We need a low mobile robot that drives in under a loaded stand, jacks it off the floor and carries it across the building. Our dealers sell to small factories and warehouses that can't afford a fixed conveyor, and the same dealers do the servicing. I expect 200 a year. It's a mid-priced machine: cost matters, but not at the price of breakdowns.

A full load is 500 kg, with its centre up to 150 mm off the middle and 500 mm above the platform. The stands leave 320 mm of height and 720 mm between the legs; those that have to keep their heading leave 1.1 m both ways. The platform should rise at least 50 mm within 5 seconds. Rows are tight, so it has to turn on the spot inside a 1.1 m circle, and the load must be able to keep facing the same way while it does. I want 1.2 m/s laden, floor lips of 4 mm crossed with a full load, and an 8 hour shift on 48 V. Floors are dry, flat concrete, and dusty. Keep the bare robot under 220 kg so that a small workshop crane can handle it. People walk in the same aisles, so work to ISO 3691-4.

It has to charge itself at our existing station, which has two sprung contacts one above the other, 28 mm apart, centred 70 mm off the floor, giving up to 20 A. If it dies in an aisle, somebody must be able to push it out. A dealer's fitter should be able to change a wheel or the battery on site with hand tools. We have a general machine and fabrication shop, with the usual outside firms for castings, mouldings, plastics forming, printing, gears, heat treatment, plating, paint and circuit boards.

The designer's answer:

**What the load asks for**

I allow 170 kg for the robot. Adding up the pieces comes nearer 184 kg, so I size the running gear for 184 + 500 = 684 kg, or 6,710 N on the floor. I plan to pull away at 0.5 m/s² and stop at 1 m/s².

The turning circle settles the plan. A plain box 955 by 654 mm has a diagonal of 1,157 mm and fails the 1.1 m limit. With the corners cut back by 25° facets and rounded, and the drive wheels on the middle axis, the farthest point is the charging block, and the circle is about 966 mm.

**Keeping grip with and without the load**

Two driven wheels at mid-length turn the robot on the spot, and four castors steady it. Six wheels on a rigid frame would leave the drive wheels hanging over any dip. Springs on the drive wheels are the usual answer, but their force doesn't follow the load. A laden stop needs 684 N; at a friction of 0.4 that is 1,710 N of spring force, and the empty robot weighs only 1,805 N. It would all but stand on its drive wheels, and rock.

So each side gets two steel rocker arms. The front one carries a castor and the drive wheel. The rear one carries a castor, and its nose presses on the front one's tail. With all the weight taken at the pins, the front pins carry 3,500 N and the rear pins 3,210 N. With the castors trailing, the noses pass on 3,210 × 95/253 = 1,205 N, and the drive wheels get (3,500 × 80 + 1,205 × 382)/300 = 2,470 N. The drives' own weight really stands on the wheels directly, which brings that to about 2,580 N, 38% of the total. A laden stop then asks a friction of 684/2,580 = 0.27, and about 0.31 once weight shifts.

The arms are 22 mm thick, which seats two 10 mm bushes on a 20 mm pin. Half the front pins' load gives 1,750/(20 × 20) = 4.4 MPa in them, which is light for dry composite bushes. Rubber buffers end the rocking.

Each wheel has a 750 W servo of 2.4 Nm through a 16:1 planetary reducer on taper rollers. After losses I count on 36 Nm, or 400 N at the 90 mm radius. Pulling away takes 342 N plus about 135 N of rolling drag, against 800 N from the pair. At 3,000 rpm the wheels would do 1.77 m/s; I limit them to 1.5. A 75 mm castor on a 5 mm lip needs 0.58 of its load as push: 1,280 N at the front pair, against 2,000 N peak, and asks a friction of 1,280/2,580 = 0.5.

**Lifting from under 300 mm**

A scissor starts nearly flat. At 20°, 5,400 N of load and platform asks 5,400/tan 20° = 14.8 kN along the floor, and the linkage fills the middle of the body. One central screw would leave the whole off-centre moment, 4,905 N × 0.15 m = 736 Nm, to the guides. I use four 20 × 5 ball screws at ±144 and ±172 mm. A load 150 mm off centre, averaged with some 50 kg of platform, acts 136 mm out. The worst screw then carries about 3.0 kN, against an 11 kN rating. Four chromed posts guide the plate in dry PTFE-lined bushes with wipers against the dust.

Toothed belts turn all four screws in step. At 90% efficiency the screws need 5,400 × 0.005/(2π × 0.9) = 4.8 Nm, a pull of 150 N. A single 15 mm belt would bear 260 N, but if it broke the load would sink, as nothing else brakes the screws. So two 9 mm belts run side by side, each good for 260 × 9/15 = 156 N. Holding asks only 5,400 × 0.005 × 0.9/(2π) = 3.9 Nm, or 122 N, so either belt can hold the full load alone. The 400 W servo and 15:1 gearbox could give 19 Nm and overload the pair, so the drive's current is limited. Ball screws run back under load, so the motor has a brake. At 15 mm/s the full 60 mm takes 4 s.

**Holding the load's heading**

The platform turns on a bought slewing ring. Its ball race has a radius of 179 mm, so a load 150 mm out still falls inside it. A 20-tooth pinion drives the ring's 160 teeth, behind a 40:1 gearbox and a 200 W servo: 320:1 in all, and 55°/s. The peak of 200 Nm puts 25 Nm on a gearbox rated 40, and 1,000 N on the teeth. The platform carries no electrics, so it needs no slip ring. Its drive rides on the lift plate, and its three leads run in a flat loop that bends with the stroke.

**Frame and skin at 200 a year**

This volume suits laser-cut plate, turning and welding. The base is 8 mm S235, stiffened by upright ribs, a bulkhead and screwed side rails. A flat 20 mm plate could do without these, but would still add about 35 kg in all and bring the robot right up to the mass limit. Welding moves the plate, so the eight seats of the lift columns are milled 1.5 mm deep afterwards, in one setting.

The middle cover is vacuum formed from ABS on a single tool, with 1° of draft. An injection tool of that size would not pay. The end covers are flat ABS sheet, bent hot. The scan-slot liners are printed nylon, because all four differ. The TPU treads are moulded onto steel hubs, whose grooves and pockets key them. Motors, reducers, screws, ring, castors, scanners, drives and controllers are bought.

**Stopping, charging and wiring**

A safety scanner looks out at each end. From 1.5 m/s the robot stops in 1.5²/2 + 1.5 × 0.11 = 1.29 m, inside a 2.2 m field. The wheel brakes alone give 2 × 2.4 × 16/0.09 = 853 N, or 1.2 m/s². A standby battery behind a switch releases them, so a dead robot can be pushed.

Two copper strips meet the station's contacts, and stay dead until a relay closes. Power and signal cables run in trays over the wheels, clear of the belts.

**Building and servicing it**

The welded frame comes first, then rockers, wheels and rails, electrics, lift columns, belts, lift plate, platform, battery, scanners and covers. Everything is screwed to the frame from above or from the side. To change a wheel, the fitter removes the middle cover (four screws), a side rail (eight) and six wheel bolts. The battery slides out forward, but only after the covers and the front scanner's stand come off. I accept that, because the pack fills the space behind the scanner.

**Check against the brief**

- 500 kg: met by calculation in screws, belts and gearboxes; a load test is still due. Rocker arms, frame and wheel reducers aren't shown: their stresses with the load off centre have to be worked out first.
- Load 150 mm off and 500 mm up: to be tested. I estimate that a castor lifts in a full stop at 200 mm forward, or 175 mm aft when reversing.
- Under 320 by 720 mm: met in height, 290 mm. The body is 654 mm wide, so the pressure-sensitive edges and the steering error must share (720 − 654)/2 = 33 mm a side, to be checked.
- Lift: met, 60 mm in 4 s. Under a 320 mm stand the first 30 mm only close the gap, so its feet rise 30 mm off the floor.
- 1.1 m circle with the heading held: met, 966 mm, and at most 966 + 2 × 33 = 1,032 mm with those edges, under the stands with 1.1 m between the legs. Between legs 720 mm apart the body can't turn beneath the load.
- 1.2 m/s: met, 1.5 m/s.
- 4 mm lips: not shown from rest, even going forward with the load centred. That asks 1,280 × 0.50/0.58 = 1,100 N, a friction of 0.43, and the grip on dusty concrete has to be measured. Missed astern from rest, where the wheels lack grip, and doubtful with the load 150 mm forward, which asks a friction of about 0.7; in all these cases the robot must cross rolling. After a stop against a lip the controller must back off for a run-up, still to be programmed and tried fully laden.
- 8 hours: missed on one charge if it rolls laden all shift. 48 V × 24 Ah allows 144 W on average. Rolling laden at 1.2 m/s takes 135 × 1.2 = 162 W before losses and electronics, so a busy shift needs stops at the charging station, and their length has to be worked out.
- Under 220 kg: met, 170 to 184 kg, to be weighed.
- ISO 3691-4: missed as it stands. The scanners see at 140 and 151 mm, there is no bumper, and lower objects go unseen. Nor do they see anyone beside the robot as it turns, so before release it needs a pressure-sensitive edge along the foot of each side and round the corners that stops it. The edge's section, its fixing and wiring on covers that come off, and a turning speed to suit its give have to be worked out. The rest of the standard is still to be assessed.
- Charging station: met, strips 28 mm apart, centred at 70 mm, with a 50 A relay and a 30 A fuse for its 20 A.
- Pushing by hand, and wheel and battery changes: met in layout, to be tried by a fitter. Pushing it laden takes 135 N plus the drag of motors and reducers, which isn't known yet.
- Dust: not shown. Posts and ball screws have wipers, but belts and scanner windows are exposed and the ring teeth only screened by a skirt, so their wear and cleaning intervals have to be found.
- Cost: not costed; prices at 200 a year have to be gathered before release.

The weakest spot is the pair of belts. If one breaks, the other holds the load, but nothing reports the break, and if the second goes too the load sinks. So both must be inspected on schedule and renewed together. Before release, a switch must bar further lifts once either breaks. That need is missed: how to sense one broken belt beside a sound one has to be worked out, and a trial must show whether its loose ends can foul the other. The model lacks both this switch and the pressure-sensitive edges. The wheels also have only 5 mm to the base plate, and I estimate that play and bending use up to 3.5 mm of it. The gap must be measured under full load, and the plate's notches widened if it nearly closes.

design.py (build123d, millimetres) builds the pieces and their assembly, and ends with product, the parts list, where each made piece names the folder of its shop programs. Its other words: bodies: what moves as one, the first standing still; joins: how the copies of a body hold; joints: a tree, each at 0 in the pose drawn; stops: copies that meet at the end of a range; couples: gears, screws, belts and cables; followers: pushed along until they touch; rolls: how it runs on the floor; cables: drawn only; order: each copy with the way it comes from, and how far; show: about six seconds of the product at work; along: threaded on before the wire is fixed; carries: the load of its use; yearly: how many are made in a year; spec: the ratings, loads, sizes and flows of such a product; drives: what moves each axis; tools: tool points with their payload. Part 1 of 5:

FILE: design.py
"""Jacking mobile robot: two drive wheels on rockers, a ball-screw lift and a turntable, 500 kg."""
import functools
import math

from build123d import *


ADD, CUT = Mode.ADD, Mode.SUBTRACT
LOW = (Align.CENTER, Align.CENTER, Align.MIN)
SIDES = (-1, 1)  # left, right; the robot drives toward -x
REAR, FRONT = 0, 180
PITCH = {3: 0.5, 4: 0.7, 5: 0.8, 6: 1.0, 8: 1.25, 10: 1.5}
CORE = {3: 2.5, 4: 3.3, 5: 4.2, 6: 5.0, 8: 6.8, 10: 8.5}
CLEAR = {3: 3.4, 4: 4.5, 5: 5.5, 6: 6.6, 8: 9.0}
SUNK = 2.24  # ISO 10642 head, in thread diameters
LEAD_IN = 0.5
EDGE_BREAK = 0.5  # on the cut edges that a hand meets
CLAMP_HOLE_D = 8  # base plate and table are screwed down through such holes to be milled


def polar(radius, count, first=0, centre=(0, 0)):
    turns = [math.radians(first + k * 360 / count) for k in range(count)]
    return [(centre[0] + radius * math.cos(a), centre[1] + radius * math.sin(a)) for a in turns]


def corners(x, y, centre=(0, 0)):
    return [(centre[0] + a * x, centre[1] + b * y) for a in SIDES for b in SIDES]


# ---- Skin
HALF_L, HALF_W = 470, 323  # at the shoulder, under the bevel
SILL_Z, DECK_Z = 25, 281
NOSE, FACET = 90, 25  # half of an end's flat, and the angle of the facets beside it
CORNER_R, NOSE_R, EDGE_R = 60, 70, 7
BEVEL, END_BEVEL = 20, 13
SHOULDER_Z = DECK_Z - BEVEL
DRAFT = 1  # the walls flare for the forming tool
SHELL_T, COVER_T, SEAM_GAP = 4.5, 4, 0.8
PANEL_HALF, PANEL_SLANT, PANEL_R = 196, 15, 38  # the orange side, at the sill
SEAM_Z, SEAM_KNEE, SEAM_FALL = 239, 320, 2.3  # beyond the knee the seam falls toward the ends, in degrees
OPENING_D = 562
DECK_WELLS, DECK_WELL_D, DECK_WELL_H, DECK_WELL_FLOOR = corners(312, 290), 20, 16, 4
DECK_FLANGE_D, DECK_FLANGE_T, DECK_FLANGE_FLAT = 34, 3, 10  # the deck lies on the wells' flanges; the flat clears its bevel
WINDOW_W, WINDOW_H, WINDOW_R, WINDOW_Z = 181, 68, 4, 199
WINDOW_LIP, WINDOW_T, WINDOW_PLAY = 6, 8, 0.3
SLOT_H, SCAN_Z = 32, {REAR: 151, FRONT: 140}
SLOT_TIP, SLOT_WRAP = 124, 45  # the rear slot ends on its facet, the front one so many degrees round the corner
NOTCH_W, NOTCH_Z, NOTCH_BLEND = 38, 197, 6
FUNNEL_T, FUNNEL_X, FUNNEL_Y, KEY_HOLE_D = 2.5, 400, 43, 7
FUNNEL_BACK = {REAR: [(FUNNEL_X, 208), (FUNNEL_X + 20, 218)], FRONT: [(FUNNEL_X, 140), (358, 304), (368, 320)]}
LAMP_U, LAMP_Z, LAMP_R = 120, 207, 5  # u runs along a facet from the nose
LAMP_OUTLINE = [(65, 23), (-70, 15), (-38, -23), (39, -24)]
LED_PITCH, LED_WELL_D, LAMP_PILOT, LAMP_PILOT_DEEP = 22, 15, 1.7, 6
REFLECTOR_W, REFLECTOR_H, REFLECTOR_T = 144, 52, 8
LAMP_BOARD_W, LAMP_BOARD_H, LAMP_SCREWS, BOARD_T = 92, 26, [(-40, 0), (40, 0)], 1.6
BUTTON_AT = {REAR: (85, 76), FRONT: (80, 84)}  # u and height
CHARGE_X, CHARGE_Z = -268, 140  # the charging socket, on the right side
WELL_D, WELL_DEPTH, WELL_FLOOR, WELL_FLANGE_D = 62, 14, 3, 68
BUTTON_HOLE, BUTTON_TRAVEL = 22.3, 4  # IEC 60947-5-1 panel hole
PORT_X, PORT_Z, PORT_W, PORT_H = -272, 172, 51, 76
PORT_LIP, PORT_T, PORT_FLOOR = 4, 7, 2.5
PORT_CUTS = [(22, 17, 15), (0, 36, 19), (-23, 16, 9)]  # centre's height, width and height of the RJ45, meter and USB cut-outs
PORT_SCREWS = [(x, y) for y in (PORT_CUTS[0][0], PORT_CUTS[2][0]) for x in (-13, 13)]
DOCK_W, DOCK_H, DOCK_T, DOCK_Z, DOCK_X, DOCK_BEVEL = 120, 62, 16, 70, 464, 5
DOCK_SCREWS, DOCK_SUNK, DOCK_PLAY = corners(47, 18), 6, 1
STRIP_L, STRIP_W, STRIP_T, STRIP_SUNK, STRIP_Y, STRIP_SCREW_X = 72, 14, 4, 3, 14, 28
CONTACT_POST_D, CONTACT_COLLAR_D, CONTACT_COLLAR_T, CLINCH_HOLE = 8, 12, 3, 6.4
CLEAT_L, CLEAT_W, CLEAT_H, CLEAT_HOLE_D, CLEAT_HOLES = 104, 15, 18, 6, [(-42, -9), (42, -9)]
CLEAT_SECTION = [(0, 0), (-CLEAT_H * math.tan(math.radians(DRAFT)), CLEAT_H), (-CLEAT_W, CLEAT_H), (-CLEAT_W, 0)]
CLEAT_WING_X, CLEAT_SIDE_X, NOSE_CLEAT_U, NOSE_CLEAT_L, NOSE_CLEAT_HOLES = 268, 140, 36, 36, [(0, -9)]
SEAM_TAB_L, SEAM_TAB_X, SEAM_TAB_Y = 60, 290, 40  # they back the end covers' upper edges
SEAM_TAB_SECTION = [(0, -7), (0, 16), (-5, 16), (-5, -12), (-2, -12)]
DECK_RIB_X, DECK_RIB_L, DECK_RIB_H, DECK_RIB_T = 292, 560, 25, 6

# ---- Frame
BASE_T, BASE_INSET = 8, 1.3
FLOOR_Z = SILL_Z + BASE_T
SEAT_DEEP, SEAT_ROOM = 1.5, 2  # the eight lift columns' seats are milled into one plane after welding
SEAT_Z = FLOOR_Z - SEAT_DEEP
RIB_T, TAB_L, TAB_H, TAB_PLAY = 6, 30, 7, 0.3
STUB_Y, STUB_FOOT, STUB_UPRIGHT, STUB_END, STUB_END_TOP, STUB_TABS = 297, 132, 146, 285, 95, (160, 255)
STUB_EYE_W, STUB_EYE_H, STUB_EYE_AT = 62, 46, (223, 83)  # the pivot pin passes through it; with the rails off it takes a sling or a tow hook
RAIL_HALF, RAIL_Z, RAIL_TOP, RAIL_SCREWS = 234, 62, 140, [(158, 76), (158, 126), (182, 76), (220, 126)]  # the rail unscrews to free wheel and pivot pins
SPRING_PIN_D, CLEAT_PIN_L, BRACKET_PIN_L = 5, 20, 10  # ISO 8752
FRONT_RIB_X, FRONT_RIB_HALF, FRONT_RIB_TOP, RIB_TABS = -59, 200, 120, (-70, 70)
BULKHEAD_X, BULKHEAD_TOP, ARCH_W, ARCH_H = 231, 110, 40, 12  # an arch keeps the weld away from each guide post's seat
BULKHEAD_SHOULDER, BULKHEAD_WAIST, LEDGE_Z = 160, 194, 50  # its low ends run under the rear pivot lugs
PILLAR_FLATS, PILLAR_THREAD, STUD_L = 17, 16, 20  # hexagon bar; each pillar is screwed down on a stud

WHEEL_D, WHEEL_W, WHEEL_Y, HUB_D, RIM_BORE, CROWN = 180, 50, 245, 164, 144, 0.6  # WHEEL_Y: the inner face
AXLE_Z = WHEEL_D / 2
WHEEL_ROOM = 5  # to the base plate's edge; the wheel swings sideways in the play of its rocker's pivot
WEB_Z, WEB_T, WHEEL_PILOT, WHEEL_BOLTS = 28, 10, 30, polar(25, 6)
RIM_GROOVES, RIM_GROOVE_W, RIM_GROOVE_DEEP, RIM_POCKETS, RIM_POCKET_D, RIM_POCKET_DEEP = (8, 36), 6, 2, 12, 8, 4  # they key the tread to the hub
ARM_Y, ARM_T, ARM_RING_R = 220, 22, 64  # ARM_Y: the inner face
ARM_MID = ARM_Y + ARM_T / 2
# The frame stands on four pivots. The front rocker carries a castor and the drive wheel; the rear rocker carries a castor, and its nose presses on the front one's tail.
# So the drive wheels take a share from both ends: 2580 N, 38% of the laden weight. The 1 m/s2 stop asks a friction of 0.31 of them, and the rated 5 mm step 0.5 and 1280 N.
# Loads are centred within 150 of the table's axis. With 500 kg 500 above the raised table, a castor lifts in that stop only with the load 200 forward,
# or 175 aft when reversing. The buffers leave the drive wheels 13 mm either way of the castors' plane.
FRONT_PIVOT_X, REAR_PIVOT_X, ROCK, REAR_ROCK = -220, 240, 2, 3.9
THRUST_X, THRUST_Z, THRUST_H, THRUST_STUD_L, THRUST_CROWN_R = 82, 83, 5, 10, 50  # the pads meet near the pivots' line, so they roll on each other
THRUST_FLATS = {"Flat": 17, "Crowned": 13}
RELIEF_X, RELIEF_DEEP = WHEEL_D / 2 + WHEEL_ROOM, 3  # the rear rocker's nose is thinned where it reaches behind the wheel; on both faces, so one arm serves either side
ARM_BELLY, ARM_BACK, ARM_TIP_H, ARM_SLOT_L, ARM_SLOT_H, ARM_SLOT_X = -26, 46, 12, 104, 24, -132  # heights from the pivots' line
PIN_D, PIN_PLAY, PIN_L, PIN_SLOT, PIN_FLAT = 20, 0.04, 58, 4.2, 6
BUSH_D, BUSH_L, BUSH_FLANGE_D, BUSH_FLANGE_T, BUSH_PRESS = 23, 10, 30, 1.5, 0.05  # ISO 3547 flanged bush in an H7 bore
LUG_T, LUG_R, LUG_HEEL, LUG_BROW, LUG_TAB, LUG_PLAY = 10, 19, 56, 26, 34, 0.4  # the foot lies inboard of the pin, clear of the castor
LUG_OFF = ARM_T / 2 + BUSH_FLANGE_T + LUG_PLAY + LUG_T / 2
KEEPER_T, KEEPER_SCREWS, KEEPER_TURN = 4, [(-11, -20), (11, -20)], 45
BUFFER_D, BUFFER_H, BUFFER_X, STOP_PILLAR_OFF, STOP_PLATE_T = 20, 15, 110, 24, 8  # one buffer under each tail, one over each nose
REDUCER_PILOT, REDUCER_SCREWS, REDUCER_BACK, WHEEL_RATIO = 90, polar(54, 6), 48, 16
FRONT_CASTOR_X, REAR_CASTOR_X, CASTOR_Y, CASTOR_H, CASTOR_D, TRAIL = -325, 310, 184, 100, 75, 25
CASTORS_XY = [(x, s * CASTOR_Y) for x in (FRONT_CASTOR_X, REAR_CASTOR_X) for s in SIDES]  # front left, front right, rear left, rear right
CASTOR_BOLTS, CASTOR_PLATE_T, CASTOR_ROOM = corners(36.5, 22.5), 5, (152, 148)  # plate 95 x 70, holes 73 x 45
PAD_L, PAD_T, PAD_IN = 96, 10, 38
# Servo motors of the usual 80 and 60 sizes: flange, pilot, bolt circle, shaft, shaft length, key; lengths of stator, brake and encoder
WHEEL_MOTOR = (80, 70, 90, 19, 35, 6, 98, 36, 22)
AXIS_MOTOR = (60, 50, 70, 14, 30, 5, 84, 31, 20)
TURN_MOTOR = (60, 50, 70, 14, 30, 5, 56, 31, 20)

# ---- Lift
STROKE, OVERRUN, LEAD, LIFT_RATIO = 60, 1, 5, 15
PLATE_Z, PLATE_T, PLATE_D, FACED = 209, 12, 544, 1  # every seat on lift plate and table is milled so deep
PLATE_TOP, UNDER_Z = PLATE_Z + PLATE_T, PLATE_Z + FACED
NUT_SEAT_D, GUIDE_SEAT_D, GEARBOX_SEAT_D = 60, 56, 88
SCREWS_XY, POSTS_XY = corners(144, 172), corners(198, 132)
SCREW_D, JOURNAL_D, SCREW_TOP = 20, 15, UNDER_Z + STROKE + OVERRUN  # a washer on its top is the lift's upper stop
NUT_D, NUT_L, NUT_FLANGE_T, NUT_BOLT_R = 36, 42, 10, 23.5  # DIN 69051 nut of three circuits
PULLEY_Z, PULLEY_L, PULLEY_HUB_L, PULLEY_TEETH, SET_SCREW_Z = 137, 29, 7, 40, 4
SPACER_D, SPACER_L, BEARING_D, BEARING_W = 21, 5, 35, 11  # 7202
BEARING_Z = PULLEY_Z - SPACER_L - 2 * BEARING_W
PEDESTAL_TOP, PEDESTAL_D, PEDESTAL_BORE, SHOULDER_D, SHOULDER_L = 136, 46, 36, 29, 4  # the bore admits a 33 mm socket to the lock nut
LOCK_NUT_Z = BEARING_Z - SPACER_L
PEDESTAL_SPIGOT, PEDESTAL_WAIST, PEDESTAL_TIP, PEDESTAL_SCREW_X, FOOT_H, SPIGOT_L = 42, 54, 18, 41, 10, 5  # the screws stand clear of the pulley
CLIP_GROOVE_D, CLIP_GROOVE_W = 37, 1.6  # DIN 472, 35 x 1.5
STOP_WASHER_D, PINION_WASHER_D, END_WASHER_T = 27, 20, 4
POST_D, POST_STEM_D, POST_FOOT_D, POST_SPIGOT, POST_SCREW_R, POST_TOP = 25, 30, 52, 14, 21, 275
GUIDE_D, GUIDE_Z, GUIDE_FLANGE_D, GUIDE_FLANGE_T, GUIDE_SCREW_R, GUIDE_PLAY = 34, 168, 54, 8, 22, 0.1
LINER_D, LINER_L, LINER_JOINT = 28, 20, 0.3  # ISO 3547 wrapped bushes, PTFE lined, two in each H7 bore; they run dry on the chromed posts
GUIDE_BODY_D, GUIDE_LIP_D, WIPER_D, WIPER_H, WIPER_Z, WIPER_GRIP = 37, 26.5, 32, 4, GUIDE_Z + 3, 0.4
GUIDE_TOP = PLATE_TOP - 1
LINER_Z = GUIDE_TOP - 2 * LINER_L - 2
GUIDE_FLOAT = 0.5  # bushes and nuts settle on their posts and screws, and are tightened after a first stroke
KEY_W, KEY_L, KEY_OUT, KEYWAY_OUT = 5, 20, 2, 2.3  # DIN 6885 A
BELT_PITCH, BELT_W, BELT_STEP, BELT_BACK, BELT_LAND, BELT_TEETH = 5, 9, 9.4, 1.2, 0.6, 340  # HTD 5M; two run side by side, and either holds the full load
PULLEY_R = PULLEY_TEETH * BELT_PITCH / math.tau
BELTS_Z = [PULLEY_Z + (PULLEY_HUB_L + PULLEY_L - BELT_W + k * BELT_STEP) / 2 for k in SIDES]
LIFT_DRIVE_XY, IDLERS_XY, IDLER_D = (-135, -50), [(-92, -108), (-92, 18)], 40
IDLER_Z, IDLER_BEARING_D, IDLER_BEARING_W, IDLER_BORE, IDLER_PRESS = 148, 32, 7, 20, 0.016  # 6804; a tighter seat would take up its play
IDLER_THROW, IDLER_HEAD_D, IDLER_HEAD_H, IDLER_FLATS, IDLER_FLATS_H = 2, 23.5, 11, 19, 7  # turning the two eccentric studs takes up or gives 7 mm of belt
MOTOR_PLATE_Z, MOTOR_PLATE_T = 128, 8
MOTOR_PILLARS = [(-157, -97), (-80, -30), (-80, -135), (-80, 90)]
GEARBOX_W, GEARBOX_DROP, GEARBOX_NECK, GEARBOX_PILOT, GEARBOX_SCREW_R = 62, 61, 50, 50, 35
GEARBOX_SIDE_SCREWS = [(-16, -48), (16, -48)]
SHAFT_D, SHAFT_SHOULDER, SHAFT_END = 14, 9, 36
SKIRT_D, SKIRT_T, SKIRT_Z, SKIRT_TOP, SKIRT_GAP, SKIRT_SCREWS = PLATE_D + 0.2, 1.5, 203, 274, 1, [30 + 60 * k for k in range(6)]
FLAG_X, FLAG_Y, FLAG_T, FLAG_Z, FLAG_SCREWS = 204, -62, 3, 128, [(186, -82), (186, -60)]
SWITCH_D, SWITCH_L, SWITCH_GAP, HOME_D, HOME_XY = 12, 75, 2, 24, (246, 54)
SWITCH_TRIP = 1.5  # the flag's edge trips a switch so far above its axis; the bulkhead's slots trim it

# ---- Turntable
TABLE_D, TABLE_Z, TABLE_T, MAT_D, MAT_T = 554, 277, 10, 546, 3
MODULE, RING_TEETH, PINION_TEETH, BACKLASH, TURN_RATIO = 2.5, 160, 20, 0.2, 40
RING_Z, RING_H, RING_STEP, RING_FACE, RING_SUNK = PLATE_TOP - FACED, 49, 9, 25, 9
RING_BORE, RING_SPIGOT, RING_RACE, RING_D = 316, 322, 358, 394
RING_SEAT_D, TABLE_SEAT_D, TABLE_SEAT_BORE, RING_SHIFT = 361, 398, 352, 0.5  # the ring shifts so far either way to set the backlash
EYE_THREAD, LIFTING_EYES = 10, polar(135, 4)  # threads for four M10 eye bolts
RING_BOLTS, TABLE_BOLTS, TABLE_DOWELS = polar(169, 12, 15), polar(188, 12, 15), polar(188, 2, 90)
DOWEL_D, DOWEL_SLOT_L, DOWEL_SLOT_PLAY = 8, 10, 0.05  # ISO 2338; one dowel locates the table in an H7 hole, the other clocks it in a radial slot
PINION_X, PINION_HUB_L, PINION_L, TURN_DRIVE_ANGLE = MODULE * (RING_TEETH + PINION_TEETH) / 2, 10, 37, -20

# ---- Electrics
BATTERY_X, BATTERY_L, BATTERY_W, BATTERY_H, BATTERY_TRAY_T = -277, 202, 208, 140, 2
BATTERY_TRAY_SCREWS = corners(50, 50, (BATTERY_X, 0))
BATTERY_POSTS, SHELF_Z, SHELF_T = corners(70, 122, (-314, 0)), FLOOR_Z + BATTERY_TRAY_T + BATTERY_H + 2, 5
BATTERY_EARS, BATTERY_EAR_T = [(-130, -84), (-130, 84)], 4
SKID_W, SKID_H, SKID_RAMP, RUNNER_END = 24, 3, 12, -160  # the pack slides out forward on the tray's runners, once the front lidar is lifted off its pins
BATTERY_PLUG_X, BATTERY_PLUG_Z, BATTERY_PLUG_W, BATTERY_PLUG_H, BATTERY_PLUG_OUT = -6, 122, 56, 22, 26
CONTROLLER_XY, OUTPUT_BOARD_XY, OUTPUT_BOARD_L, OUTPUT_BOARD_W, STANDOFF_L = (-338, 46), (-338, -80), 96, 72, 10
OUTPUT_BOARD_SCREWS = corners(43, 31)
OUTPUT_PLUGS = {"supply": (-20, 27), "controller": (24, 27), "safety relay": (37, 16), "charge relay": (40, 5), "rear right lamp": (40, -6), "rear left lamp": (40, -17),
                "front right lamp": (-40, 10), "front left lamp": (-40, -10), "standby battery": (0, -29)}
LAMP_PLUG = (0, -8)
MOUNT_T, EAR_T, LOW_LUG, TERMINAL_H = 6, 2.5, 17, 48  # heights of the clamp terminals and the M6 terminals over a unit's foot
MOUNT_Z = FLOOR_Z + MOUNT_T
DRIVE_X, DRIVE_EARS = 122, corners(57, 13)
DRIVES_XY = [(DRIVE_X, y) for y in (-81, -27, 27, 81)]  # turntable, left wheel, right wheel, lift
DRIVE_PLATE_SCREWS, POWER_PLATE_SCREWS = corners(45, 108, (DRIVE_X, 0)), [(282, -88), (281, 63), (363, -59), (363, 63)]
# Two like copper links, 42 mm2, join fuse to contactor and contactor to bus bar
LINK_PITCH, LINK_W, LINK_T, TERMINAL_D, CONTACTOR_POLES, FUSE_POLES, BAR_POLES = 50, 14, 3, 14, 26, 30, 32
BAR_X, CONTACTOR_Y = 258, -6
CONTACTOR_X, FUSE_Y = BAR_X + LINK_PITCH + CONTACTOR_POLES / 2, CONTACTOR_Y + LINK_PITCH
FUSE_X = CONTACTOR_X + (CONTACTOR_POLES - FUSE_POLES) / 2
MAIN_LUG, CHARGE_LUG = (12, 2, 30, 7.5, 5.5, 11), (10, 1.7, 23, 5.5, 3.8, 8)  # M6 tube lugs: palm's width and thickness, length, tube, its bore and its length
RELAY_POSTS, RELAY_L, RELAY_W, RELAY_H = [(264, -270), (352, -270), (374, -114)], 100, 96, 68
RELAY_SHELF = [(240, -279), (364, -279), (378, -245), (385, -200), (385, -103), (363, -103), (363, -157), (240, -157)]  # over the left rear rocker
RESISTOR_W, RESISTOR_H = 36, 32
# Units with two screwed ears: place, height of the seat, turn, distance of the ears from the middle
RELAY_SHELF_TOP, SHELF_TOP, SUPPLY_X, SUPPLY_Y, SUPPLY_H = SHELF_Z + MOUNT_T, SHELF_Z + SHELF_T, -330, 160, 40
EARED = {"Bus bar": ((BAR_X, 0), MOUNT_Z, 90, 87), "Fuse": ((FUSE_X, FUSE_Y), MOUNT_Z, 0, 38), "Contactor": ((CONTACTOR_X, CONTACTOR_Y), MOUNT_Z, 0, 37),
         "Charge fuse": ((335, -44), MOUNT_Z, 0, 26), "Charge relay": ((335, -77), MOUNT_Z, 0, 24), "Brake resistor": ((322, 82), MOUNT_Z, 0, 41),
         "Safety relay": ((315, -212), RELAY_SHELF_TOP, 0, 56), "Loudspeaker": ((151, -238), FLOOR_Z, 90, 29), "Controller": (CONTROLLER_XY, SHELF_TOP, 90, 70),
         "Converter": ((SUPPLY_X, SUPPLY_Y), SHELF_TOP, 0, 44), "Standby battery": ((SUPPLY_X, -SUPPLY_Y), SHELF_TOP, 0, 44)}
TRAY_Y, TRAY_Z, TRAY_L, TRAY_W, TRAY_H, TRAY_T = 289, 193, 430, 24, 18, 1.5  # a tray runs over each wheel, outside the belt
TRAY_POSTS, TIES_X = corners(112, TRAY_Y - 4), (-195, -65, 65, 195)
CABLE_WAY_Y, CABLE_WAY_Z, CABLE_WAY_W, CABLE_WAY_H = 51, 72, 90, 52
# The scanners have the sizes of the small type 3 class. The front one stands; the rear one hangs over the charging block, with its display behind the notch.
BRACKET_T, LIDAR_X, LIDAR_W, LIDAR_H, LIDAR_SCAN, LIDAR_HEAD_D = 3, 424, 80, 95, 67, 70  # scan: from its base to the scan plane
LIDAR_PLUGS, LIDAR_PLUG_L, LIDAR_SCREWS = {"network": (-10, 0), "safety": (6, 10), "fields": (22, 0)}, 12, corners(24, 28)
# Each scanner's plate stands on three jack screws, which set height, pitch and roll, and two screws clamp it.
# With the shell off, a key reaches all five from above, at the front through holes in the funnels.
LEVEL_T, LEVEL_GAP, LEVEL_HALF, JACK_L = 5, 5, 35, 12
JACKS, LEVEL_CLAMPS = [(6, 60), (-14, -60), (26, -60)], [(6, 49), (6, -49)]
STAND_X, STAND_W, STAND_H, STAND_L, STAND_T, STAND_R = 430, 60, 30, 140, 4, 6  # EN 10219 tube; it lifts off two pins with the front scanner still set
STAND_FEET, STAND_PINS, STAND_PLUG_HOLE, STAND_KEY_HOLE = [(430, -62), (447, 58)], [(422, -30), (438, 30)], 14, 10
HANGER_X, HANGER_T, HANGER_HALF, HANGER_TOE, HANGER_FEET, HANGER_PINS = 378, 4, 67, 434, [(398, -30), (398, 30)], [(420, -54), (420, 54)]
DOCK_FEET = [(446, -48), (446, 48)]
# Nylon P-clips hold the turntable's three leads at both ends of their loop, and the lift motor's two behind the front rib
CLIP_T, CLIP_W, CLIP_REACH, CLIP_GRIP = 1.2, 10, 8, 2.6  # reach: from the cable's side to the screw
WHEEL_LEAD_D, LIFT_LEAD_D, TURN_LEAD_D, SIGNAL_D = 12, 10, 8, 4
LEAD_ARM_X, LEAD_ARM_Z = 70, -66  # from the turn gearbox's face
REST_X, REST_W, REST_Y, REST_Z, REST_SCREWS, REST_LEADS_Y = 253, 20, -150, 149, [(253, -165), (253, -178)], (-92, -116, -138)
RIB_CLIPS_Y, RIB_CLIP_Z = (70, 112), 158

# ---- Cargo: two catalogues as packing, a pallet and a carton
BOOK_L, BOOK_W, BOOK_T, BOOKS_XY = 192, 260, 26, [(-127, -8), (161, -25)]
PALLET_XY, PALLET_L, PALLET_W, SLAT_W, SLAT_T, BEARER_W, BEARER_H = (6, -15), 818, 646, 78, 14, 41, 84
NAIL_D, NAIL_PITCH, NAIL_SUNK = 6, 40, 1
CARTON_XY, CARTON = (-88, -24), (194, 184, 135)
LOAD_Z = TABLE_Z + TABLE_T + MAT_T


# ================================================================ Features that many pieces share

def block(x0, x1, y0, y1, z0, z1, mode=ADD):
    with Locations(((x0 + x1) / 2, (y0 + y1) / 2, z0)):
        Box(abs(x1 - x0), abs(y1 - y0), z1 - z0, align=LOW, mode=mode)


def rods(d, z0, z1, places=((0, 0),), mode=ADD, plane=Plane.XY):
    with Locations(*[plane.location * Pos(x, y, z0) for x, y in places]):
        Cylinder(d / 2, z1 - z0, align=LOW, mode=mode)


def holes(d, z0, z1, places=((0, 0),), plane=Plane.XY):
    rods(d, z0, z1, places, CUT, plane)


def cones(d, z, way, places=((0, 0),), depth=1.5):
    """90 degree countersinks, d across at the face z, which looks up (way 1) or down (-1)."""
    with Locations(*[Location((x, y, z), (90 + 90 * way, 0, 0)) for x, y in places]):
        Cone(d / 2, d / 2 - depth, depth, align=LOW, mode=CUT)


def sunk_holes(size, z, way, depth, places=((0, 0),)):
    holes(CLEAR[size], *sorted((z, z - way * depth)), places)
    cones(SUNK * size, z, way, places, 0.7 * size)


def blind_threads(size, z, way, depth, places=((0, 0),), plane=Plane.XY):
    holes(size, *sorted((z, z - way * depth)), places, plane)
    holes(CORE[size], *sorted((z, z - way * (depth + 3 * PITCH[size]))), places, plane)


def outline(points, radius=0):
    with BuildSketch() as shape:
        area = sum(a[0] * b[1] - a[1] * b[0] for a, b in zip(points, [*points[1:], points[0]]))
        Polygon(*(points if area > 0 else points[::-1]), align=None)
        if radius:
            fillet(shape.vertices(), radius)
    return shape.sketch


def rounded(w, h, radius, at=(0, 0)):
    with BuildSketch() as shape:
        with Locations(at):
            RectangleRounded(w, h, radius)
    return shape.sketch


def oval(w, h, at=(0, 0)):
    with BuildSketch() as shape:
        with Locations(at):
            SlotOverall(max(w, h), min(w, h), rotation=90 * (h > w))
    return shape.sketch


def spin(points, mode=ADD):
    """Revolves a section of (radius, z) points about z."""
    revolve(Plane.XZ * outline(points), Axis.Z, mode=mode)


def folded(points, t, radius):
    """Section of a sheet with square bends; the points run along its middle."""
    run = [Vector(*p) for p in points]
    left = [Vector(a.Y - b.Y, b.X - a.X).normalized() * t / 2 for a, b in zip(run, run[1:])]
    shift = [left[0], *(a + b for a, b in zip(left, left[1:])), left[-1]]
    with BuildSketch() as section:
        add(outline([tuple(p + s)[:2] for p, s in zip(run, shift)] + [tuple(p - s)[:2] for p, s in zip(run, shift)][::-1]))
        for k in range(1, len(run) - 1):
            inward = math.copysign(1, left[k - 1].cross(left[k]).Z)
            for way, r in ((inward, radius), (-inward, radius + t)):
                fillet(section.vertices().sort_by_distance(run[k] + shift[k] * way)[0], r)
    return section.sketch


def toothed(teeth, first=0):
    """Involute spur wheel, 20 degrees, with a tooth at the angle first."""
    pitch, pressure = MODULE * teeth / 2, math.radians(20)
    base, root, tip = pitch * math.cos(pressure), pitch - 1.25 * MODULE, pitch + MODULE
    involute = lambda r: math.tan(math.acos(base / r)) - math.acos(base / r)
    half = lambda r: (math.pi * MODULE - BACKLASH) / 4 / pitch + involute(pitch) - involute(max(r, base))
    edges = []
    for k in range(teeth):
        middle = math.radians(first) + math.tau * k / teeth
        spot = lambda r, a: Vector(r * math.cos(middle + a), r * math.sin(middle + a))
        foot = max(base, root)
        for way in SIDES:
            edges.append(Edge.make_three_point_arc(*(spot(r, way * half(r)) for r in (foot, (foot + pitch) / 2 if base > root else pitch, pitch if base > root else tip))))
            if base > root:
                edges.append(Edge.make_three_point_arc(*(spot(r, way * half(r)) for r in (pitch, (pitch + tip) / 2, tip))))
                edges.append(Edge.make_line(spot(root, way * half(root)), spot(base, way * half(base))))
        edges.append(Edge.make_three_point_arc(*(spot(tip, a * half(tip)) for a in (-1, 0, 1))))
        edges.append(Edge.make_three_point_arc(spot(root, half(root)), spot(root, math.pi / teeth), spot(root, math.tau / teeth - half(root))))
    return Face(Wire(edges))


def facing(x, y, z, way, across=None):
    """A place whose z points along way."""
    return Plane((x, y, z), x_dir=across or ((0, 1, 0) if abs(way[0]) > 0.5 else (1, 0, 0)), z_dir=way).location


def spread(place, points, z=0, down=False):
    return [place * Pos(x, y, z) * Rot(180 * down, 0, 0) for x, y in points]


# ================================================================ Skin

def plan_points(inset, stretch=0):
    corner = HALF_L - (HALF_W - NOSE) * math.tan(math.radians(FACET))
    slant = math.atan2(HALF_L + stretch - corner, HALF_W - NOSE)
    x, y, n = HALF_L + stretch - inset, HALF_W - inset, NOSE - inset * math.tan(slant / 2)
    c = x - (y - n) * math.tan(slant)
    return [(x, -n), (x, n), (c, y), (-c, y), (-x, n), (-x, -n), (-c, -y), (c, -y)]


def plan(inset, stretch=0):
    with BuildSketch() as shape:
        Polygon(*plan_points(inset, stretch), align=None)
        fillet([v for v in shape.vertices() if abs(v.Y) > 2 * NOSE], CORNER_R - inset)
        fillet([v for v in shape.vertices() if abs(v.Y) < 2 * NOSE], NOSE_R - inset)
    return shape.sketch.face()


def flare(z):
    return (SHOULDER_Z - z) * math.tan(math.radians(DRAFT))


@functools.cache
def walls(inset):
    """All that lies within the upright walls."""
    with BuildPart() as body:
        extrude(outline(plan_points(inset - flare(0))), DECK_Z + BEVEL, taper=DRAFT)
        upright = lambda: [e for e in body.edges().filter_by(GeomType.LINE) if abs((e % 0).Z) > 0.9]
        fillet([e for e in upright() if abs(e.center().Y) > 2 * NOSE], CORNER_R - inset)
        fillet([e for e in upright() if abs(e.center().Y) < 2 * NOSE], NOSE_R - inset)
    return body.part


@functools.cache
def skin(inset=0):
    """The body's outer shape, or the room inside it."""
    slope_in, low, top = inset * math.sqrt(2), SHOULDER_Z - BEVEL, DECK_Z - inset
    wide, narrow = Pos(0, 0, low) * plan(slope_in - BEVEL, BEVEL - END_BEVEL), Pos(0, 0, top) * plan(BEVEL + slope_in - inset, BEVEL - END_BEVEL)
    with BuildPart() as body:
        loft([wide, narrow], ruled=True)
        extrude(wide, low, dir=(0, 0, -1))
        add(walls(inset), mode=Mode.INTERSECT)
        spans = [(e, e.bounding_box().min.Z, e.bounding_box().max.Z) for e in body.edges()]
        fillet([e for e, z0, z1 in spans if z0 > top - 0.1 or z0 > SHOULDER_Z - BEVEL / 2 and z1 < top - 1], EDGE_R - inset)
    return body.part


def seam_z(x):
    return SEAM_Z - max(abs(x) - SEAM_KNEE, 0) * math.tan(math.radians(SEAM_FALL))


def end_profile(gap=0, sill=0):
    """Side view of the room that the orange shell leaves for an end cover."""
    slant, far = math.radians(PANEL_SLANT), HALF_L + 30
    edge = lambda z: (PANEL_HALF + (z - SILL_Z) * math.tan(slant) + gap / math.cos(slant), z)
    with BuildSketch() as shape:
        add(outline([edge(sill), edge(SEAM_Z - gap), (SEAM_KNEE, SEAM_Z - gap), (far, seam_z(far) - gap), (far, sill)]))
        fillet(shape.vertices().sort_by_distance(edge(SEAM_Z))[0], PANEL_R - gap)
    return shape.sketch


def on_wall(x, y, z, heading, lean=DRAFT):
    """The plane of the outer face over the point x, y of the plan: z outward, y up."""
    a, b = math.radians(heading), math.radians(lean)
    origin = (x + flare(z) * math.cos(a), y + flare(z) * math.sin(a), z)
    return Plane(origin, x_dir=(-math.sin(a), math.cos(a), 0), z_dir=(math.cos(a) * math.cos(b), math.sin(a) * math.cos(b), math.sin(b)))


def on_facet(side, u, z, lean=DRAFT):
    return on_wall(HALF_L - u * math.sin(math.radians(FACET)), side * (NOSE + u * math.cos(math.radians(FACET))), z, side * FACET, lean)


def on_side(side, x, z, lean=DRAFT):
    return on_wall(x, side * HALF_W, z, side * 90, lean)


def lamp_outline(side, play=0):
    with BuildSketch() as shape:
        add(outline([(side * u, v) for u, v in LAMP_OUTLINE], LAMP_R))
        if play:
            offset(amount=-play)
    return shape.sketch


def make_shell():
    with BuildPart() as shell:
        add(skin())
        add(skin(SHELL_T), mode=CUT)
        block(-2 * HALF_L, 2 * HALF_L, -2 * HALF_W, 2 * HALF_W, -1, SILL_Z, CUT)
        for end in (REAR, FRONT):
            extrude(Rot(0, 0, end) * (Plane.XZ * end_profile()), 2 * HALF_W, both=True, mode=CUT)
        extrude(Plane.XZ * rounded(WINDOW_W, WINDOW_H, WINDOW_R, (0, WINDOW_Z)), 2 * HALF_W, both=True, mode=CUT)
        holes(OPENING_D, SEAM_Z, DECK_Z + 1)
        holes(DECK_WELL_D, SHOULDER_Z, DECK_Z + 1, DECK_WELLS)
    return shell.part


def cover_blank(end):
    """An end cover with its scan slot and lamp openings, drawn toward +x."""
    z = SCAN_Z[end]
    with BuildPart() as cover:
        add(walls(0))
        add(walls(COVER_T), mode=CUT)
        extrude(Plane.XZ * end_profile(SEAM_GAP, SILL_Z), 2 * HALF_W, both=True, mode=Mode.INTERSECT)
        for side in SIDES:
            if end == REAR:
                tip = on_facet(side, SLOT_TIP, z, 0)
            else:
                a = math.radians(SLOT_WRAP)
                centre = plan_points(CORNER_R)[2]
                tip = on_wall(centre[0] + CORNER_R * math.cos(a), side * (centre[1] + CORNER_R * math.sin(a)), z, side * (SLOT_WRAP - 2), 0)
            extrude(tip * oval(2 * SLOT_H, SLOT_H, (-side * SLOT_H, 0)), SLOT_H, both=True, mode=CUT)
            block(SEAM_KNEE, 2 * HALF_L, 0, tip.origin.Y - side * 0.9 * SLOT_H, z - SLOT_H / 2, z + SLOT_H / 2, CUT)
            extrude(on_facet(side, LAMP_U, LAMP_Z) * lamp_outline(side), 2 * COVER_T, both=True, mode=CUT)
    return cover.part


def make_rear_cover():
    with BuildPart() as cover:
        add(cover_blank(REAR))
        extrude(on_wall(HALF_L, 0, NOTCH_Z, 0) * rounded(NOTCH_W, 40, 3, (0, -20)), 2 * COVER_T, both=True, mode=CUT)
        fillet([cover.edges().sort_by_distance((HALF_L, side * NOTCH_W / 2, SCAN_Z[REAR] + SLOT_H / 2))[0] for side in SIDES], NOTCH_BLEND)
        extrude(on_wall(HALF_L, 0, DOCK_Z, 0) * rounded(DOCK_W + 2 * DOCK_PLAY, DOCK_H + 2 * DOCK_PLAY, DOCK_BEVEL + 2), 2 * COVER_T, both=True, mode=CUT)
        for side in SIDES:
            holes(WELL_D, -2 * COVER_T, 1, plane=on_facet(side, *BUTTON_AT[REAR]))
    return cover.part


def make_front_cover():
    with BuildPart() as cover:
        add(cover_blank(FRONT))
        for wall in (on_facet(-1, *BUTTON_AT[FRONT]), on_facet(1, *BUTTON_AT[FRONT]), on_side(-1, -CHARGE_X, CHARGE_Z)):
            holes(WELL_D, -2 * COVER_T, 1, plane=wall)
        extrude(on_side(1, -PORT_X, PORT_Z) * oval(PORT_W, PORT_H), 2 * COVER_T, both=True, mode=CUT)
    return cover.part


def under_lidar(points):
    return [(LIDAR_X + x, y) for x, y in points]


@functools.cache
def funnel(end, side):
    """Floor, roof and back of half a scan slot; it is open toward the lidar."""
    back, z = [(FUNNEL_X, FUNNEL_Y), *FUNNEL_BACK[end]], SCAN_Z[end]
    front = [(HALF_L + 20, back[-1][1]), (HALF_L + 20, FUNNEL_Y)]
    hollow = [(x + FUNNEL_T, y - 1) for x, y in back[:-1]] + [(back[-1][0] + FUNNEL_T, back[-1][1] - FUNNEL_T)] + [(x, y - FUNNEL_T) for x, y in front]
    with BuildPart() as liner:
        extrude(Pos(0, 0, z) * outline(back + front), SLOT_H / 2 + FUNNEL_T, both=True)
        extrude(Pos(0, 0, z) * outline(hollow), SLOT_H / 2, both=True, mode=CUT)
        add(walls(COVER_T), mode=Mode.INTERSECT)
        if side < 0:
            mirror(about=Plane.XZ, mode=Mode.REPLACE)
        if end == FRONT:
            holes(KEY_HOLE_D, z - SLOT_H, z + SLOT_H, under_lidar(JACKS + LEVEL_CLAMPS))
    return liner.part


def make_rear_left_funnel():
    return funnel(REAR, -1)


def make_rear_right_funnel():
    return funnel(REAR, 1)


def make_front_left_funnel():
    return funnel(FRONT, 1)


def make_front_right_funnel():
    return funnel(FRONT, -1)


def make_side_window():
    with BuildPart() as window:
        extrude(rounded(WINDOW_W - 2 * WINDOW_PLAY, WINDOW_H - 2 * WINDOW_PLAY, WINDOW_R), -SHELL_T)
        extrude(Pos(0, 0, -SHELL_T) * rounded(WINDOW_W + 2 * WINDOW_LIP, WINDOW_H + 2 * WINDOW_LIP, WINDOW_R + WINDOW_LIP), SHELL_T - WINDOW_T)
    return window.part


def deck_well_blank():
    r, flange, deck, floor = DECK_WELL_D / 2 - 0.1, DECK_FLANGE_D / 2, DECK_WELL_H - SHELL_T, DECK_WELL_FLOOR
    return [(CLEAR[6] / 2, 0), (r - LEAD_IN, 0), (r, LEAD_IN), (r, deck - DECK_FLANGE_T), (flange, deck - DECK_FLANGE_T), (flange, deck), (r, deck), (r, DECK_WELL_H),
            (r - 2, DECK_WELL_H), (r - 2, floor), (CLEAR[6] / 2, floor)]


def make_deck_well():
    with BuildPart() as well:
        spin(deck_well_blank())
        block(-DECK_FLANGE_D, DECK_FLANGE_D, DECK_FLANGE_FLAT, DECK_FLANGE_D, 0, DECK_WELL_H, CUT)
    return well.part


def make_button_well():
    r, flange, back = WELL_D / 2 - 0.2, WELL_FLANGE_D / 2, -WELL_DEPTH - WELL_FLOOR
    with BuildPart() as well:
        spin([(BUTTON_HOLE / 2, -WELL_DEPTH), (r - 8, -WELL_DEPTH), (r - 2, 0), (r - LEAD_IN, 0), (r, -LEAD_IN), (r, -COVER_T), (flange, -COVER_T),
              (flange, -COVER_T - 3), (r - 2, -COVER_T - 3), (r - 6, back), (BUTTON_HOLE / 2, back)])
    return well.part


def make_lamp_lens():
    with BuildPart() as lens:
        extrude(lamp_outline(1, 0.2), COVER_T / 2, both=True)
    return lens.part


def make_lamp_reflector():
    with BuildPart() as reflector:
        extrude(rounded(REFLECTOR_W, REFLECTOR_H, 4), REFLECTOR_T)
        holes(LED_WELL_D, 0, REFLECTOR_T, [(k * LED_PITCH, 0) for k in (-1, 0, 1)])
        holes(LAMP_PILOT, 0, LAMP_PILOT_DEEP, LAMP_SCREWS)
    return reflector.part


def make_lamp_board():
    with BuildPart() as board:
        extrude(rounded(LAMP_BOARD_W, LAMP_BOARD_H, 2), BOARD_T)
        holes(2.5, 0, BOARD_T, LAMP_SCREWS)
    return board.part


def make_service_panel():
    with BuildPart() as panel:
        extrude(oval(PORT_W + 2 * PORT_LIP, PORT_H + 2 * PORT_LIP), -PORT_T)
        extrude(oval(PORT_W, PORT_H), PORT_FLOOR - PORT_T, mode=CUT)
        for y, w, h in PORT_CUTS:
            extrude(rounded(w, h, 1.6, (0, y)), -PORT_T, mode=CUT)
        holes(CLEAR[3], -PORT_T, 0, PORT_SCREWS)
    return panel.part


STRIP_SCREWS = [(-STRIP_SCREW_X, 0), (STRIP_SCREW_X, 0)]
STRIP_STUDS = corners(STRIP_SCREW_X, STRIP_Y)


def strip_pocket(side):
    return rounded(STRIP_L + 0.3, STRIP_W + 0.3, 2.2, (0, side * STRIP_Y))


def make_charging_block():
    with BuildPart() as insulator:
        extrude(rounded(DOCK_W, DOCK_H, DOCK_BEVEL + 1), DOCK_T)
        chamfer(insulator.edges().group_by(Axis.Z)[-1], DOCK_BEVEL)
        for side in SIDES:
            extrude(Pos(0, 0, DOCK_T) * strip_pocket(side), -STRIP_SUNK, mode=CUT)
        holes(CONTACT_POST_D + 0.2, 0, DOCK_T, STRIP_STUDS)
        holes(CLEAR[5], 0, DOCK_T, DOCK_SCREWS)
        holes(10, DOCK_T - DOCK_SUNK, DOCK_T, DOCK_SCREWS)
    return insulator.part


def make_contact_strip():
    with BuildPart() as strip:
        extrude(rounded(STRIP_L, STRIP_W, 2.2), STRIP_T)
        sunk_holes(4, STRIP_T, 1, STRIP_T, STRIP_SCREWS)
    return strip.part


def make_contact_post():
    """It passes through the block, so that screw and nut clamp strip, post and terminal with no plastic between them."""
    r, collar, bore, top, c = CONTACT_POST_D / 2, CONTACT_COLLAR_D / 2, CLEAR[4] / 2, DOCK_T - STRIP_SUNK, 0.3
    with BuildPart() as post:
        spin([(bore, -CONTACT_COLLAR_T), (collar - c, -CONTACT_COLLAR_T), (collar, c - CONTACT_COLLAR_T), (collar, 0), (r, 0), (r, top - c), (r - c, top), (bore, top)])
    return post.part


def cleat(length, places):
    """Bonded inside a cover; its back lies on y = 0 and leans with the wall."""
    with BuildPart() as bar:
        extrude(Plane.YZ * outline(CLEAT_SECTION), length / 2, both=True)
        holes(CLEAT_HOLE_D, 0, CLEAT_H, places)
        cones(CLEAT_HOLE_D + 3, 0, -1, places, 2)
    return bar.part


def make_cleat():
    return cleat(CLEAT_L, CLEAT_HOLES)


def make_nose_cleat():
    return cleat(NOSE_CLEAT_L, NOSE_CLEAT_HOLES)


def make_seam_tab():
    with BuildPart() as tab:
        extrude(Plane.YZ * outline(SEAM_TAB_SECTION), SEAM_TAB_L / 2, both=True)
    return tab.part


def make_deck_rib():
    with BuildPart() as rib:
        extrude(outline([(s * x, z) for s in SIDES for x, z in [(DECK_RIB_L / 2, 0), (DECK_RIB_L / 2, -10), (DECK_RIB_L / 4, -DECK_RIB_H)][::s]]), DECK_RIB_T / 2, both=True)
    return rib.part


def inside_wall(wall, thickness, end=REAR):
    """An upright place on a wall's inner face, with y outward."""
    return Rot(0, 0, end) * Plane(wall.origin - wall.z_dir * thickness, x_dir=-wall.x_dir, z_dir=wall.y_dir).location


def flat(places):
    return [tuple(place.position)[:2] for place in places]


# The end covers' wings are screwed down from above; their noses and the shell drop onto pins
CLEATS = [inside_wall(on_side(s, CLEAT_WING_X, FLOOR_Z, 0), COVER_T, end) for end in (REAR, FRONT) for s in SIDES]
CLEAT_SCREWS = flat(spot for place in CLEATS for spot in spread(place, CLEAT_HOLES))
CLEATS += [inside_wall(on_side(s, k * CLEAT_SIDE_X, FLOOR_Z, 0), SHELL_T) for s in SIDES for k in SIDES]
NOSE_CLEATS = [inside_wall(on_facet(s, NOSE_CLEAT_U, FLOOR_Z, 0), COVER_T, end) for end in (REAR, FRONT) for s in SIDES]
CLEAT_PINS = [min(flat(spread(place, CLEAT_HOLES)), key=lambda p: abs(p[0])) for place in CLEATS[4:]] + flat(spot for place in NOSE_CLEATS for spot in spread(place, NOSE_CLEAT_HOLES))
SEAM_TABS = [inside_wall(wall, SHELL_T, end) for end in (REAR, FRONT) for s in SIDES for wall in (on_side(s, SEAM_TAB_X, SEAM_Z), on_wall(HALF_L, s * SEAM_TAB_Y, seam_z(HALF_L), 0))]


# ================================================================ Frame

def ears(name):
    (x, y), _, turn, reach = EARED[name]
    return polar(reach, 2, turn, (x, y))


def at_front(points):
    return [(-x, -y) for x, y in points]


ON_POWER_PLATE = ("Fuse", "Bus bar", "Contactor", "Charge fuse", "Charge relay", "Brake resistor")
ON_SHELF = ("Controller", "Converter", "Standby battery")
DRIVE_SCREWS = [(x + a, y + b) for x, y in DRIVES_XY for a, b in DRIVE_EARS]
BUFFERS = [(BUFFER_X, s * ARM_MID) for s in SIDES]
STOP_PILLARS = [(x, y + k * STOP_PILLAR_OFF) for x, y in BUFFERS for k in SIDES]
PIVOTS = [(x, s) for x in (FRONT_PIVOT_X, REAR_PIVOT_X) for s in SIDES]
LUGS = [Location((x, s * (ARM_MID + k * LUG_OFF), AXLE_Z), (0, 0, FRONT if x < 0 else REAR)) for x, s in PIVOTS for k in SIDES]
LUG_THREADS = flat(spread(Rot(0, 0, -KEEPER_TURN), KEEPER_SCREWS))
PEDESTAL_SCREWS, POST_SCREWS = polar(PEDESTAL_SCREW_X, 2), polar(POST_SCREW_R, 4, 45)
PEDESTAL_FEET, POST_FEET = ([(x + a, y + b) for x, y in centres for a, b in screws] for centres, screws in ((SCREWS_XY, PEDESTAL_SCREWS), (POSTS_XY, POST_SCREWS)))
PILLARS = DECK_WELLS + MOTOR_PILLARS + STOP_PILLARS + BATTERY_POSTS + RELAY_POSTS + TRAY_POSTS
BRACKET_PINS, BRACKET_FEET = HANGER_PINS + at_front(STAND_PINS), HANGER_FEET + at_front(STAND_FEET)
BATTERY_SCREWS, SPRING_PINS = [(BATTERY_X + x, y) for x, y in BATTERY_EARS], CLEAT_PINS + BRACKET_PINS
BASE_TAPPED = {4: BATTERY_TRAY_SCREWS + ears("Loudspeaker"), 6: BUFFERS + BATTERY_SCREWS + PILLARS + PEDESTAL_FEET,
               5: DRIVE_PLATE_SCREWS + POWER_PLATE_SCREWS + BRACKET_FEET + DOCK_FEET + CLEAT_SCREWS + POST_FEET}
BASE_BORES = [(PEDESTAL_SPIGOT, SCREWS_XY), (POST_SPIGOT, POSTS_XY)]

BASE_CLAMP_HOLES = corners(380, 0)[::2] + corners(0, 150)[:2] + corners(138, 275)


def pedestal_flange(grow=0):
    """A diamond with a screw in each tip."""
    waist, tip = PEDESTAL_WAIST / 2 + grow, PEDESTAL_TIP / 2 + grow
    slant = math.asin((waist - tip) / PEDESTAL_SCREW_X)
    x, y = waist / math.sin(slant), waist / math.cos(slant)
    with BuildSketch() as shape:
        add(outline([(x, 0), (0, y), (-x, 0), (0, -y)]))
        fillet([v for v in shape.vertices() if abs(v.Y) < 1], tip)
        fillet([v for v in shape.vertices() if abs(v.X) < 1], waist)
    return shape.sketch


def base_outline():
    """The rim, with a notch for each wheel and an opening for each castor."""
    with BuildSketch() as shape:
        add(plan(SHELL_T + BASE_INSET - flare(FLOOR_Z)))
        with Locations(*CASTORS_XY):
            SlotOverall(*CASTOR_ROOM, mode=CUT)
        for s in SIDES:
            y0, y1, y2 = s * (ARM_Y - 14), s * (WHEEL_Y - WHEEL_ROOM), s * (HALF_W + 20)
            add(outline([(-52, y0), (52, y0), (52, y1), (81, y1), (81, y2), (-81, y2), (-81, y1), (-52, y1)], 6), mode=CUT)
    return shape.sketch


def base_slots():
    """Slots for the frame's tabs, and the loudspeaker's holes."""
    with BuildSketch() as shape:
        with Locations(*[place for x in STUB_TABS for place in corners(x, STUB_Y)]):
            Rectangle(TAB_L + TAB_PLAY, RIB_T + TAB_PLAY)
        with Locations(*[(x, y) for x in (FRONT_RIB_X, BULKHEAD_X) for y in RIB_TABS]):
            Rectangle(RIB_T + TAB_PLAY, TAB_L + TAB_PLAY)
        with Locations(*flat(lug * Pos(-LUG_TAB, 0) for lug in LUGS)):
            Rectangle(TAB_L + TAB_PLAY, LUG_T + TAB_PLAY)
        with Locations(*polar(14, 5, 90, EARED["Loudspeaker"][0])):
            Circle(4)
    return shape.sketch


def make_base_plate():
    with BuildPart() as base:
        extrude(base_outline(), BASE_T)
        chamfer(base.edges().group_by(Axis.Z)[-1], EDGE_BREAK)
        extrude(base_slots(), BASE_T, mode=CUT)
        holes(CLAMP_HOLE_D, 0, BASE_T, BASE_CLAMP_HOLES)
        for x, y in SCREWS_XY:
            extrude(Pos(x, y, BASE_T) * pedestal_flange(SEAT_ROOM), -SEAT_DEEP, mode=CUT)
        holes(POST_FOOT_D + 2 * SEAT_ROOM, BASE_T - SEAT_DEEP, BASE_T, POSTS_XY)
        for d, places in BASE_BORES:
            holes(d, 0, BASE_T, places)
            cones(d + 2 * LEAD_IN, BASE_T - SEAT_DEEP, 1, places)
        for size, places in BASE_TAPPED.items():
            holes(size, 0, BASE_T, places)
        holes(SPRING_PIN_D, 0, BASE_T, SPRING_PINS)
        chamfer(base.edges().group_by(Axis.Z)[0], EDGE_BREAK)
    return base.part


def tabs(places):
    with Locations(*[(x, FLOOR_Z - TAB_H / 2) for x in places]):
        Rectangle(TAB_L, TAB_H)


def make_rail_stub():
    with BuildPart() as stub:
        with BuildSketch():
            add(outline([(STUB_FOOT, FLOOR_Z), (STUB_END, FLOOR_Z), (STUB_END, STUB_END_TOP), (RAIL_HALF, RAIL_TOP), (STUB_UPRIGHT, RAIL_TOP), (STUB_UPRIGHT, RAIL_Z), (STUB_FOOT, FLOOR_Z + 15)]))
            tabs(STUB_TABS)
            add(rounded(STUB_EYE_W, STUB_EYE_H, 8, STUB_EYE_AT), mode=CUT)
        extrude(amount=RIB_T / 2, both=True)
        holes(6, -RIB_T, RIB_T, RAIL_SCREWS)
    return stub.part


RAIL_HOLES = [(s * x, z) for s in SIDES for x, z in RAIL_SCREWS]


def make_side_rail():
    middle = (RAIL_Z + RAIL_TOP) / 2
    with BuildPart() as rail:
        extrude(rounded(2 * RAIL_HALF, RAIL_TOP - RAIL_Z, 6, (0, middle)), RIB_T)
        for x in (-92, 0, 92):
            extrude(oval(72, 36, (x, middle)), RIB_T, mode=CUT)
        sunk_holes(6, RIB_T, 1, RIB_T, RAIL_HOLES)
    return rail.part


def clip_screw(d):
    """From a P-clip's cable to its screw."""
    return d / 2 + CLIP_REACH


RIB_CLIP_SCREWS = [(y + clip_screw(d), RIB_CLIP_Z) for y, d in zip(RIB_CLIPS_Y, (LIFT_LEAD_D, SIGNAL_D))]


def make_front_rib():
    """Its tower carries the lift motor's leads, and stands between them and the belt."""
    with BuildPart() as rib:
        with BuildSketch():
            add(outline([(s * x, z) for s in SIDES for x, z in [(FRONT_RIB_HALF, FLOOR_Z), (FRONT_RIB_HALF, 80), (130, FRONT_RIB_TOP)][::s]]))
            add(rounded(78, 80, 8, (95, RIB_CLIP_Z - 28)))
            tabs(RIB_TABS)
            for x in (-95, 0):
                add(oval(70, 40, (x, 76)), mode=CUT)
            add(rounded(76, 48, 8, (92, 78)), mode=CUT)
        extrude(amount=RIB_T / 2, both=True)
        holes(4, -RIB_T, RIB_T, RIB_CLIP_SCREWS)
    return rib.part


LIMITS_Z = (FLAG_Z, FLAG_Z + STROKE)


def make_bulkhead():
    half = STUB_Y - RIB_T / 2
    with BuildPart() as wall:
        with BuildSketch():
            add(outline([(s * y, z) for s in SIDES for y, z in [(half, FLOOR_Z), (half, LEDGE_Z), (BULKHEAD_WAIST, LEDGE_Z), (BULKHEAD_SHOULDER, BULKHEAD_TOP)][::s]]))
            add(rounded(36, 110, 8, (FLAG_Y, LIMITS_Z[1] + 13 - 55)))
            tabs(RIB_TABS)
            for s in SIDES:
                add(rounded(CABLE_WAY_W, CABLE_WAY_H, 8, (s * CABLE_WAY_Y, CABLE_WAY_Z)), mode=CUT)
                add(rounded(ARCH_W, 2 * ARCH_H, 6, (s * POSTS_XY[-1][1], FLOOR_Z)), mode=CUT)
            for z in LIMITS_Z:
                add(oval(SWITCH_D + 0.4, SWITCH_D + 4, (FLAG_Y, z)), mode=CUT)
        extrude(amount=RIB_T / 2, both=True)
    return wall.part


def make_edge_trim():
    grown = lambda by: rounded(CABLE_WAY_W + 2 * by, CABLE_WAY_H + 2 * by, 8 + by)
    with BuildPart() as trim:
        extrude(grown(0), RIB_T / 2, both=True)
        for s in SIDES:
            extrude(Pos(0, 0, s * RIB_T / 2) * grown(4), s * 1.5)
        extrude(grown(-1.5), RIB_T, both=True, mode=CUT)
    return trim.part


def make_pivot_lug():
    """It leans toward its end of the robot; at the rear its step stands on the bulkhead."""
    foot, step, toe = FLOOR_Z - AXLE_Z, LEDGE_Z - AXLE_Z, BULKHEAD_X - RIB_T / 2 - REAR_PIVOT_X
    with BuildPart() as lug:
        with BuildSketch():
            add(outline([(-LUG_HEEL, foot), (toe, foot), (toe, step), (toe + RIB_T, step), *polar(LUG_R, 1, -36), (0, LUG_R), (-LUG_BROW, LUG_R)]))
            Circle(LUG_R)
            with Locations((-LUG_TAB, foot - TAB_H / 2)):
                Rectangle(TAB_L, TAB_H)
        extrude(amount=LUG_T / 2, both=True)
        holes(PIN_D, -LUG_T, LUG_T)
        holes(5, -LUG_T, LUG_T, LUG_THREADS)
    return lug.part


def pillar_blank(length):
    """The turned section, which chamfers the hexagon's corners."""
    face = PILLAR_FLATS / 2 - LEAD_IN
    return [(0, 0), (face, 0), (face + 2, 2), (face + 2, length - 2), (face, length), (0, length)]


def pillar(length):
    with BuildPart() as post:
        extrude(hexagon(PILLAR_FLATS, 0), length)
        spin(pillar_blank(length), Mode.INTERSECT)
        blind_threads(6, 0, -1, PILLAR_THREAD)
        blind_threads(6, length, 1, PILLAR_THREAD)
    return post.part


def make_deck_post():
    return pillar(DECK_Z - DECK_WELL_H - FLOOR_Z)


def make_motor_pillar():
    """Four carry the motor plate, and four the rockers' stop plates."""
    return pillar(MOTOR_PLATE_Z - FLOOR_Z)


def make_battery_post():
    """Four carry the shelf over the battery, and three the relay's."""
    return pillar(SHELF_Z - FLOOR_Z)


def make_tray_post():
    return pillar(TRAY_Z - FLOOR_Z)


# ================================================================ Rockers, wheels and castors

ARM_SEAT, TAIL_TOP, NOSE_UNDER = CASTOR_H + PAD_T - AXLE_Z, THRUST_Z - THRUST_H - AXLE_Z, THRUST_Z + THRUST_H - AXLE_Z
# The edges that meet the buffers
TAIL_UNDER = FLOOR_Z + BUFFER_H + (BUFFER_X + BUFFER_D / 2 - FRONT_PIVOT_X) * math.tan(math.radians(ROCK)) - AXLE_Z
NOSE_TOP = MOTOR_PLATE_Z - BUFFER_H - (REAR_PIVOT_X - BUFFER_X + BUFFER_D / 2) * math.tan(math.radians(REAR_ROCK)) - AXLE_Z


def pivot_seat(x):
    holes(BUSH_D, -ARM_T, ARM_T, [(x, 0)])
    for way in SIDES:
        cones(BUSH_D + 2 * BUSH_FLANGE_T, way * ARM_T / 2, way, [(x, 0)], 2)
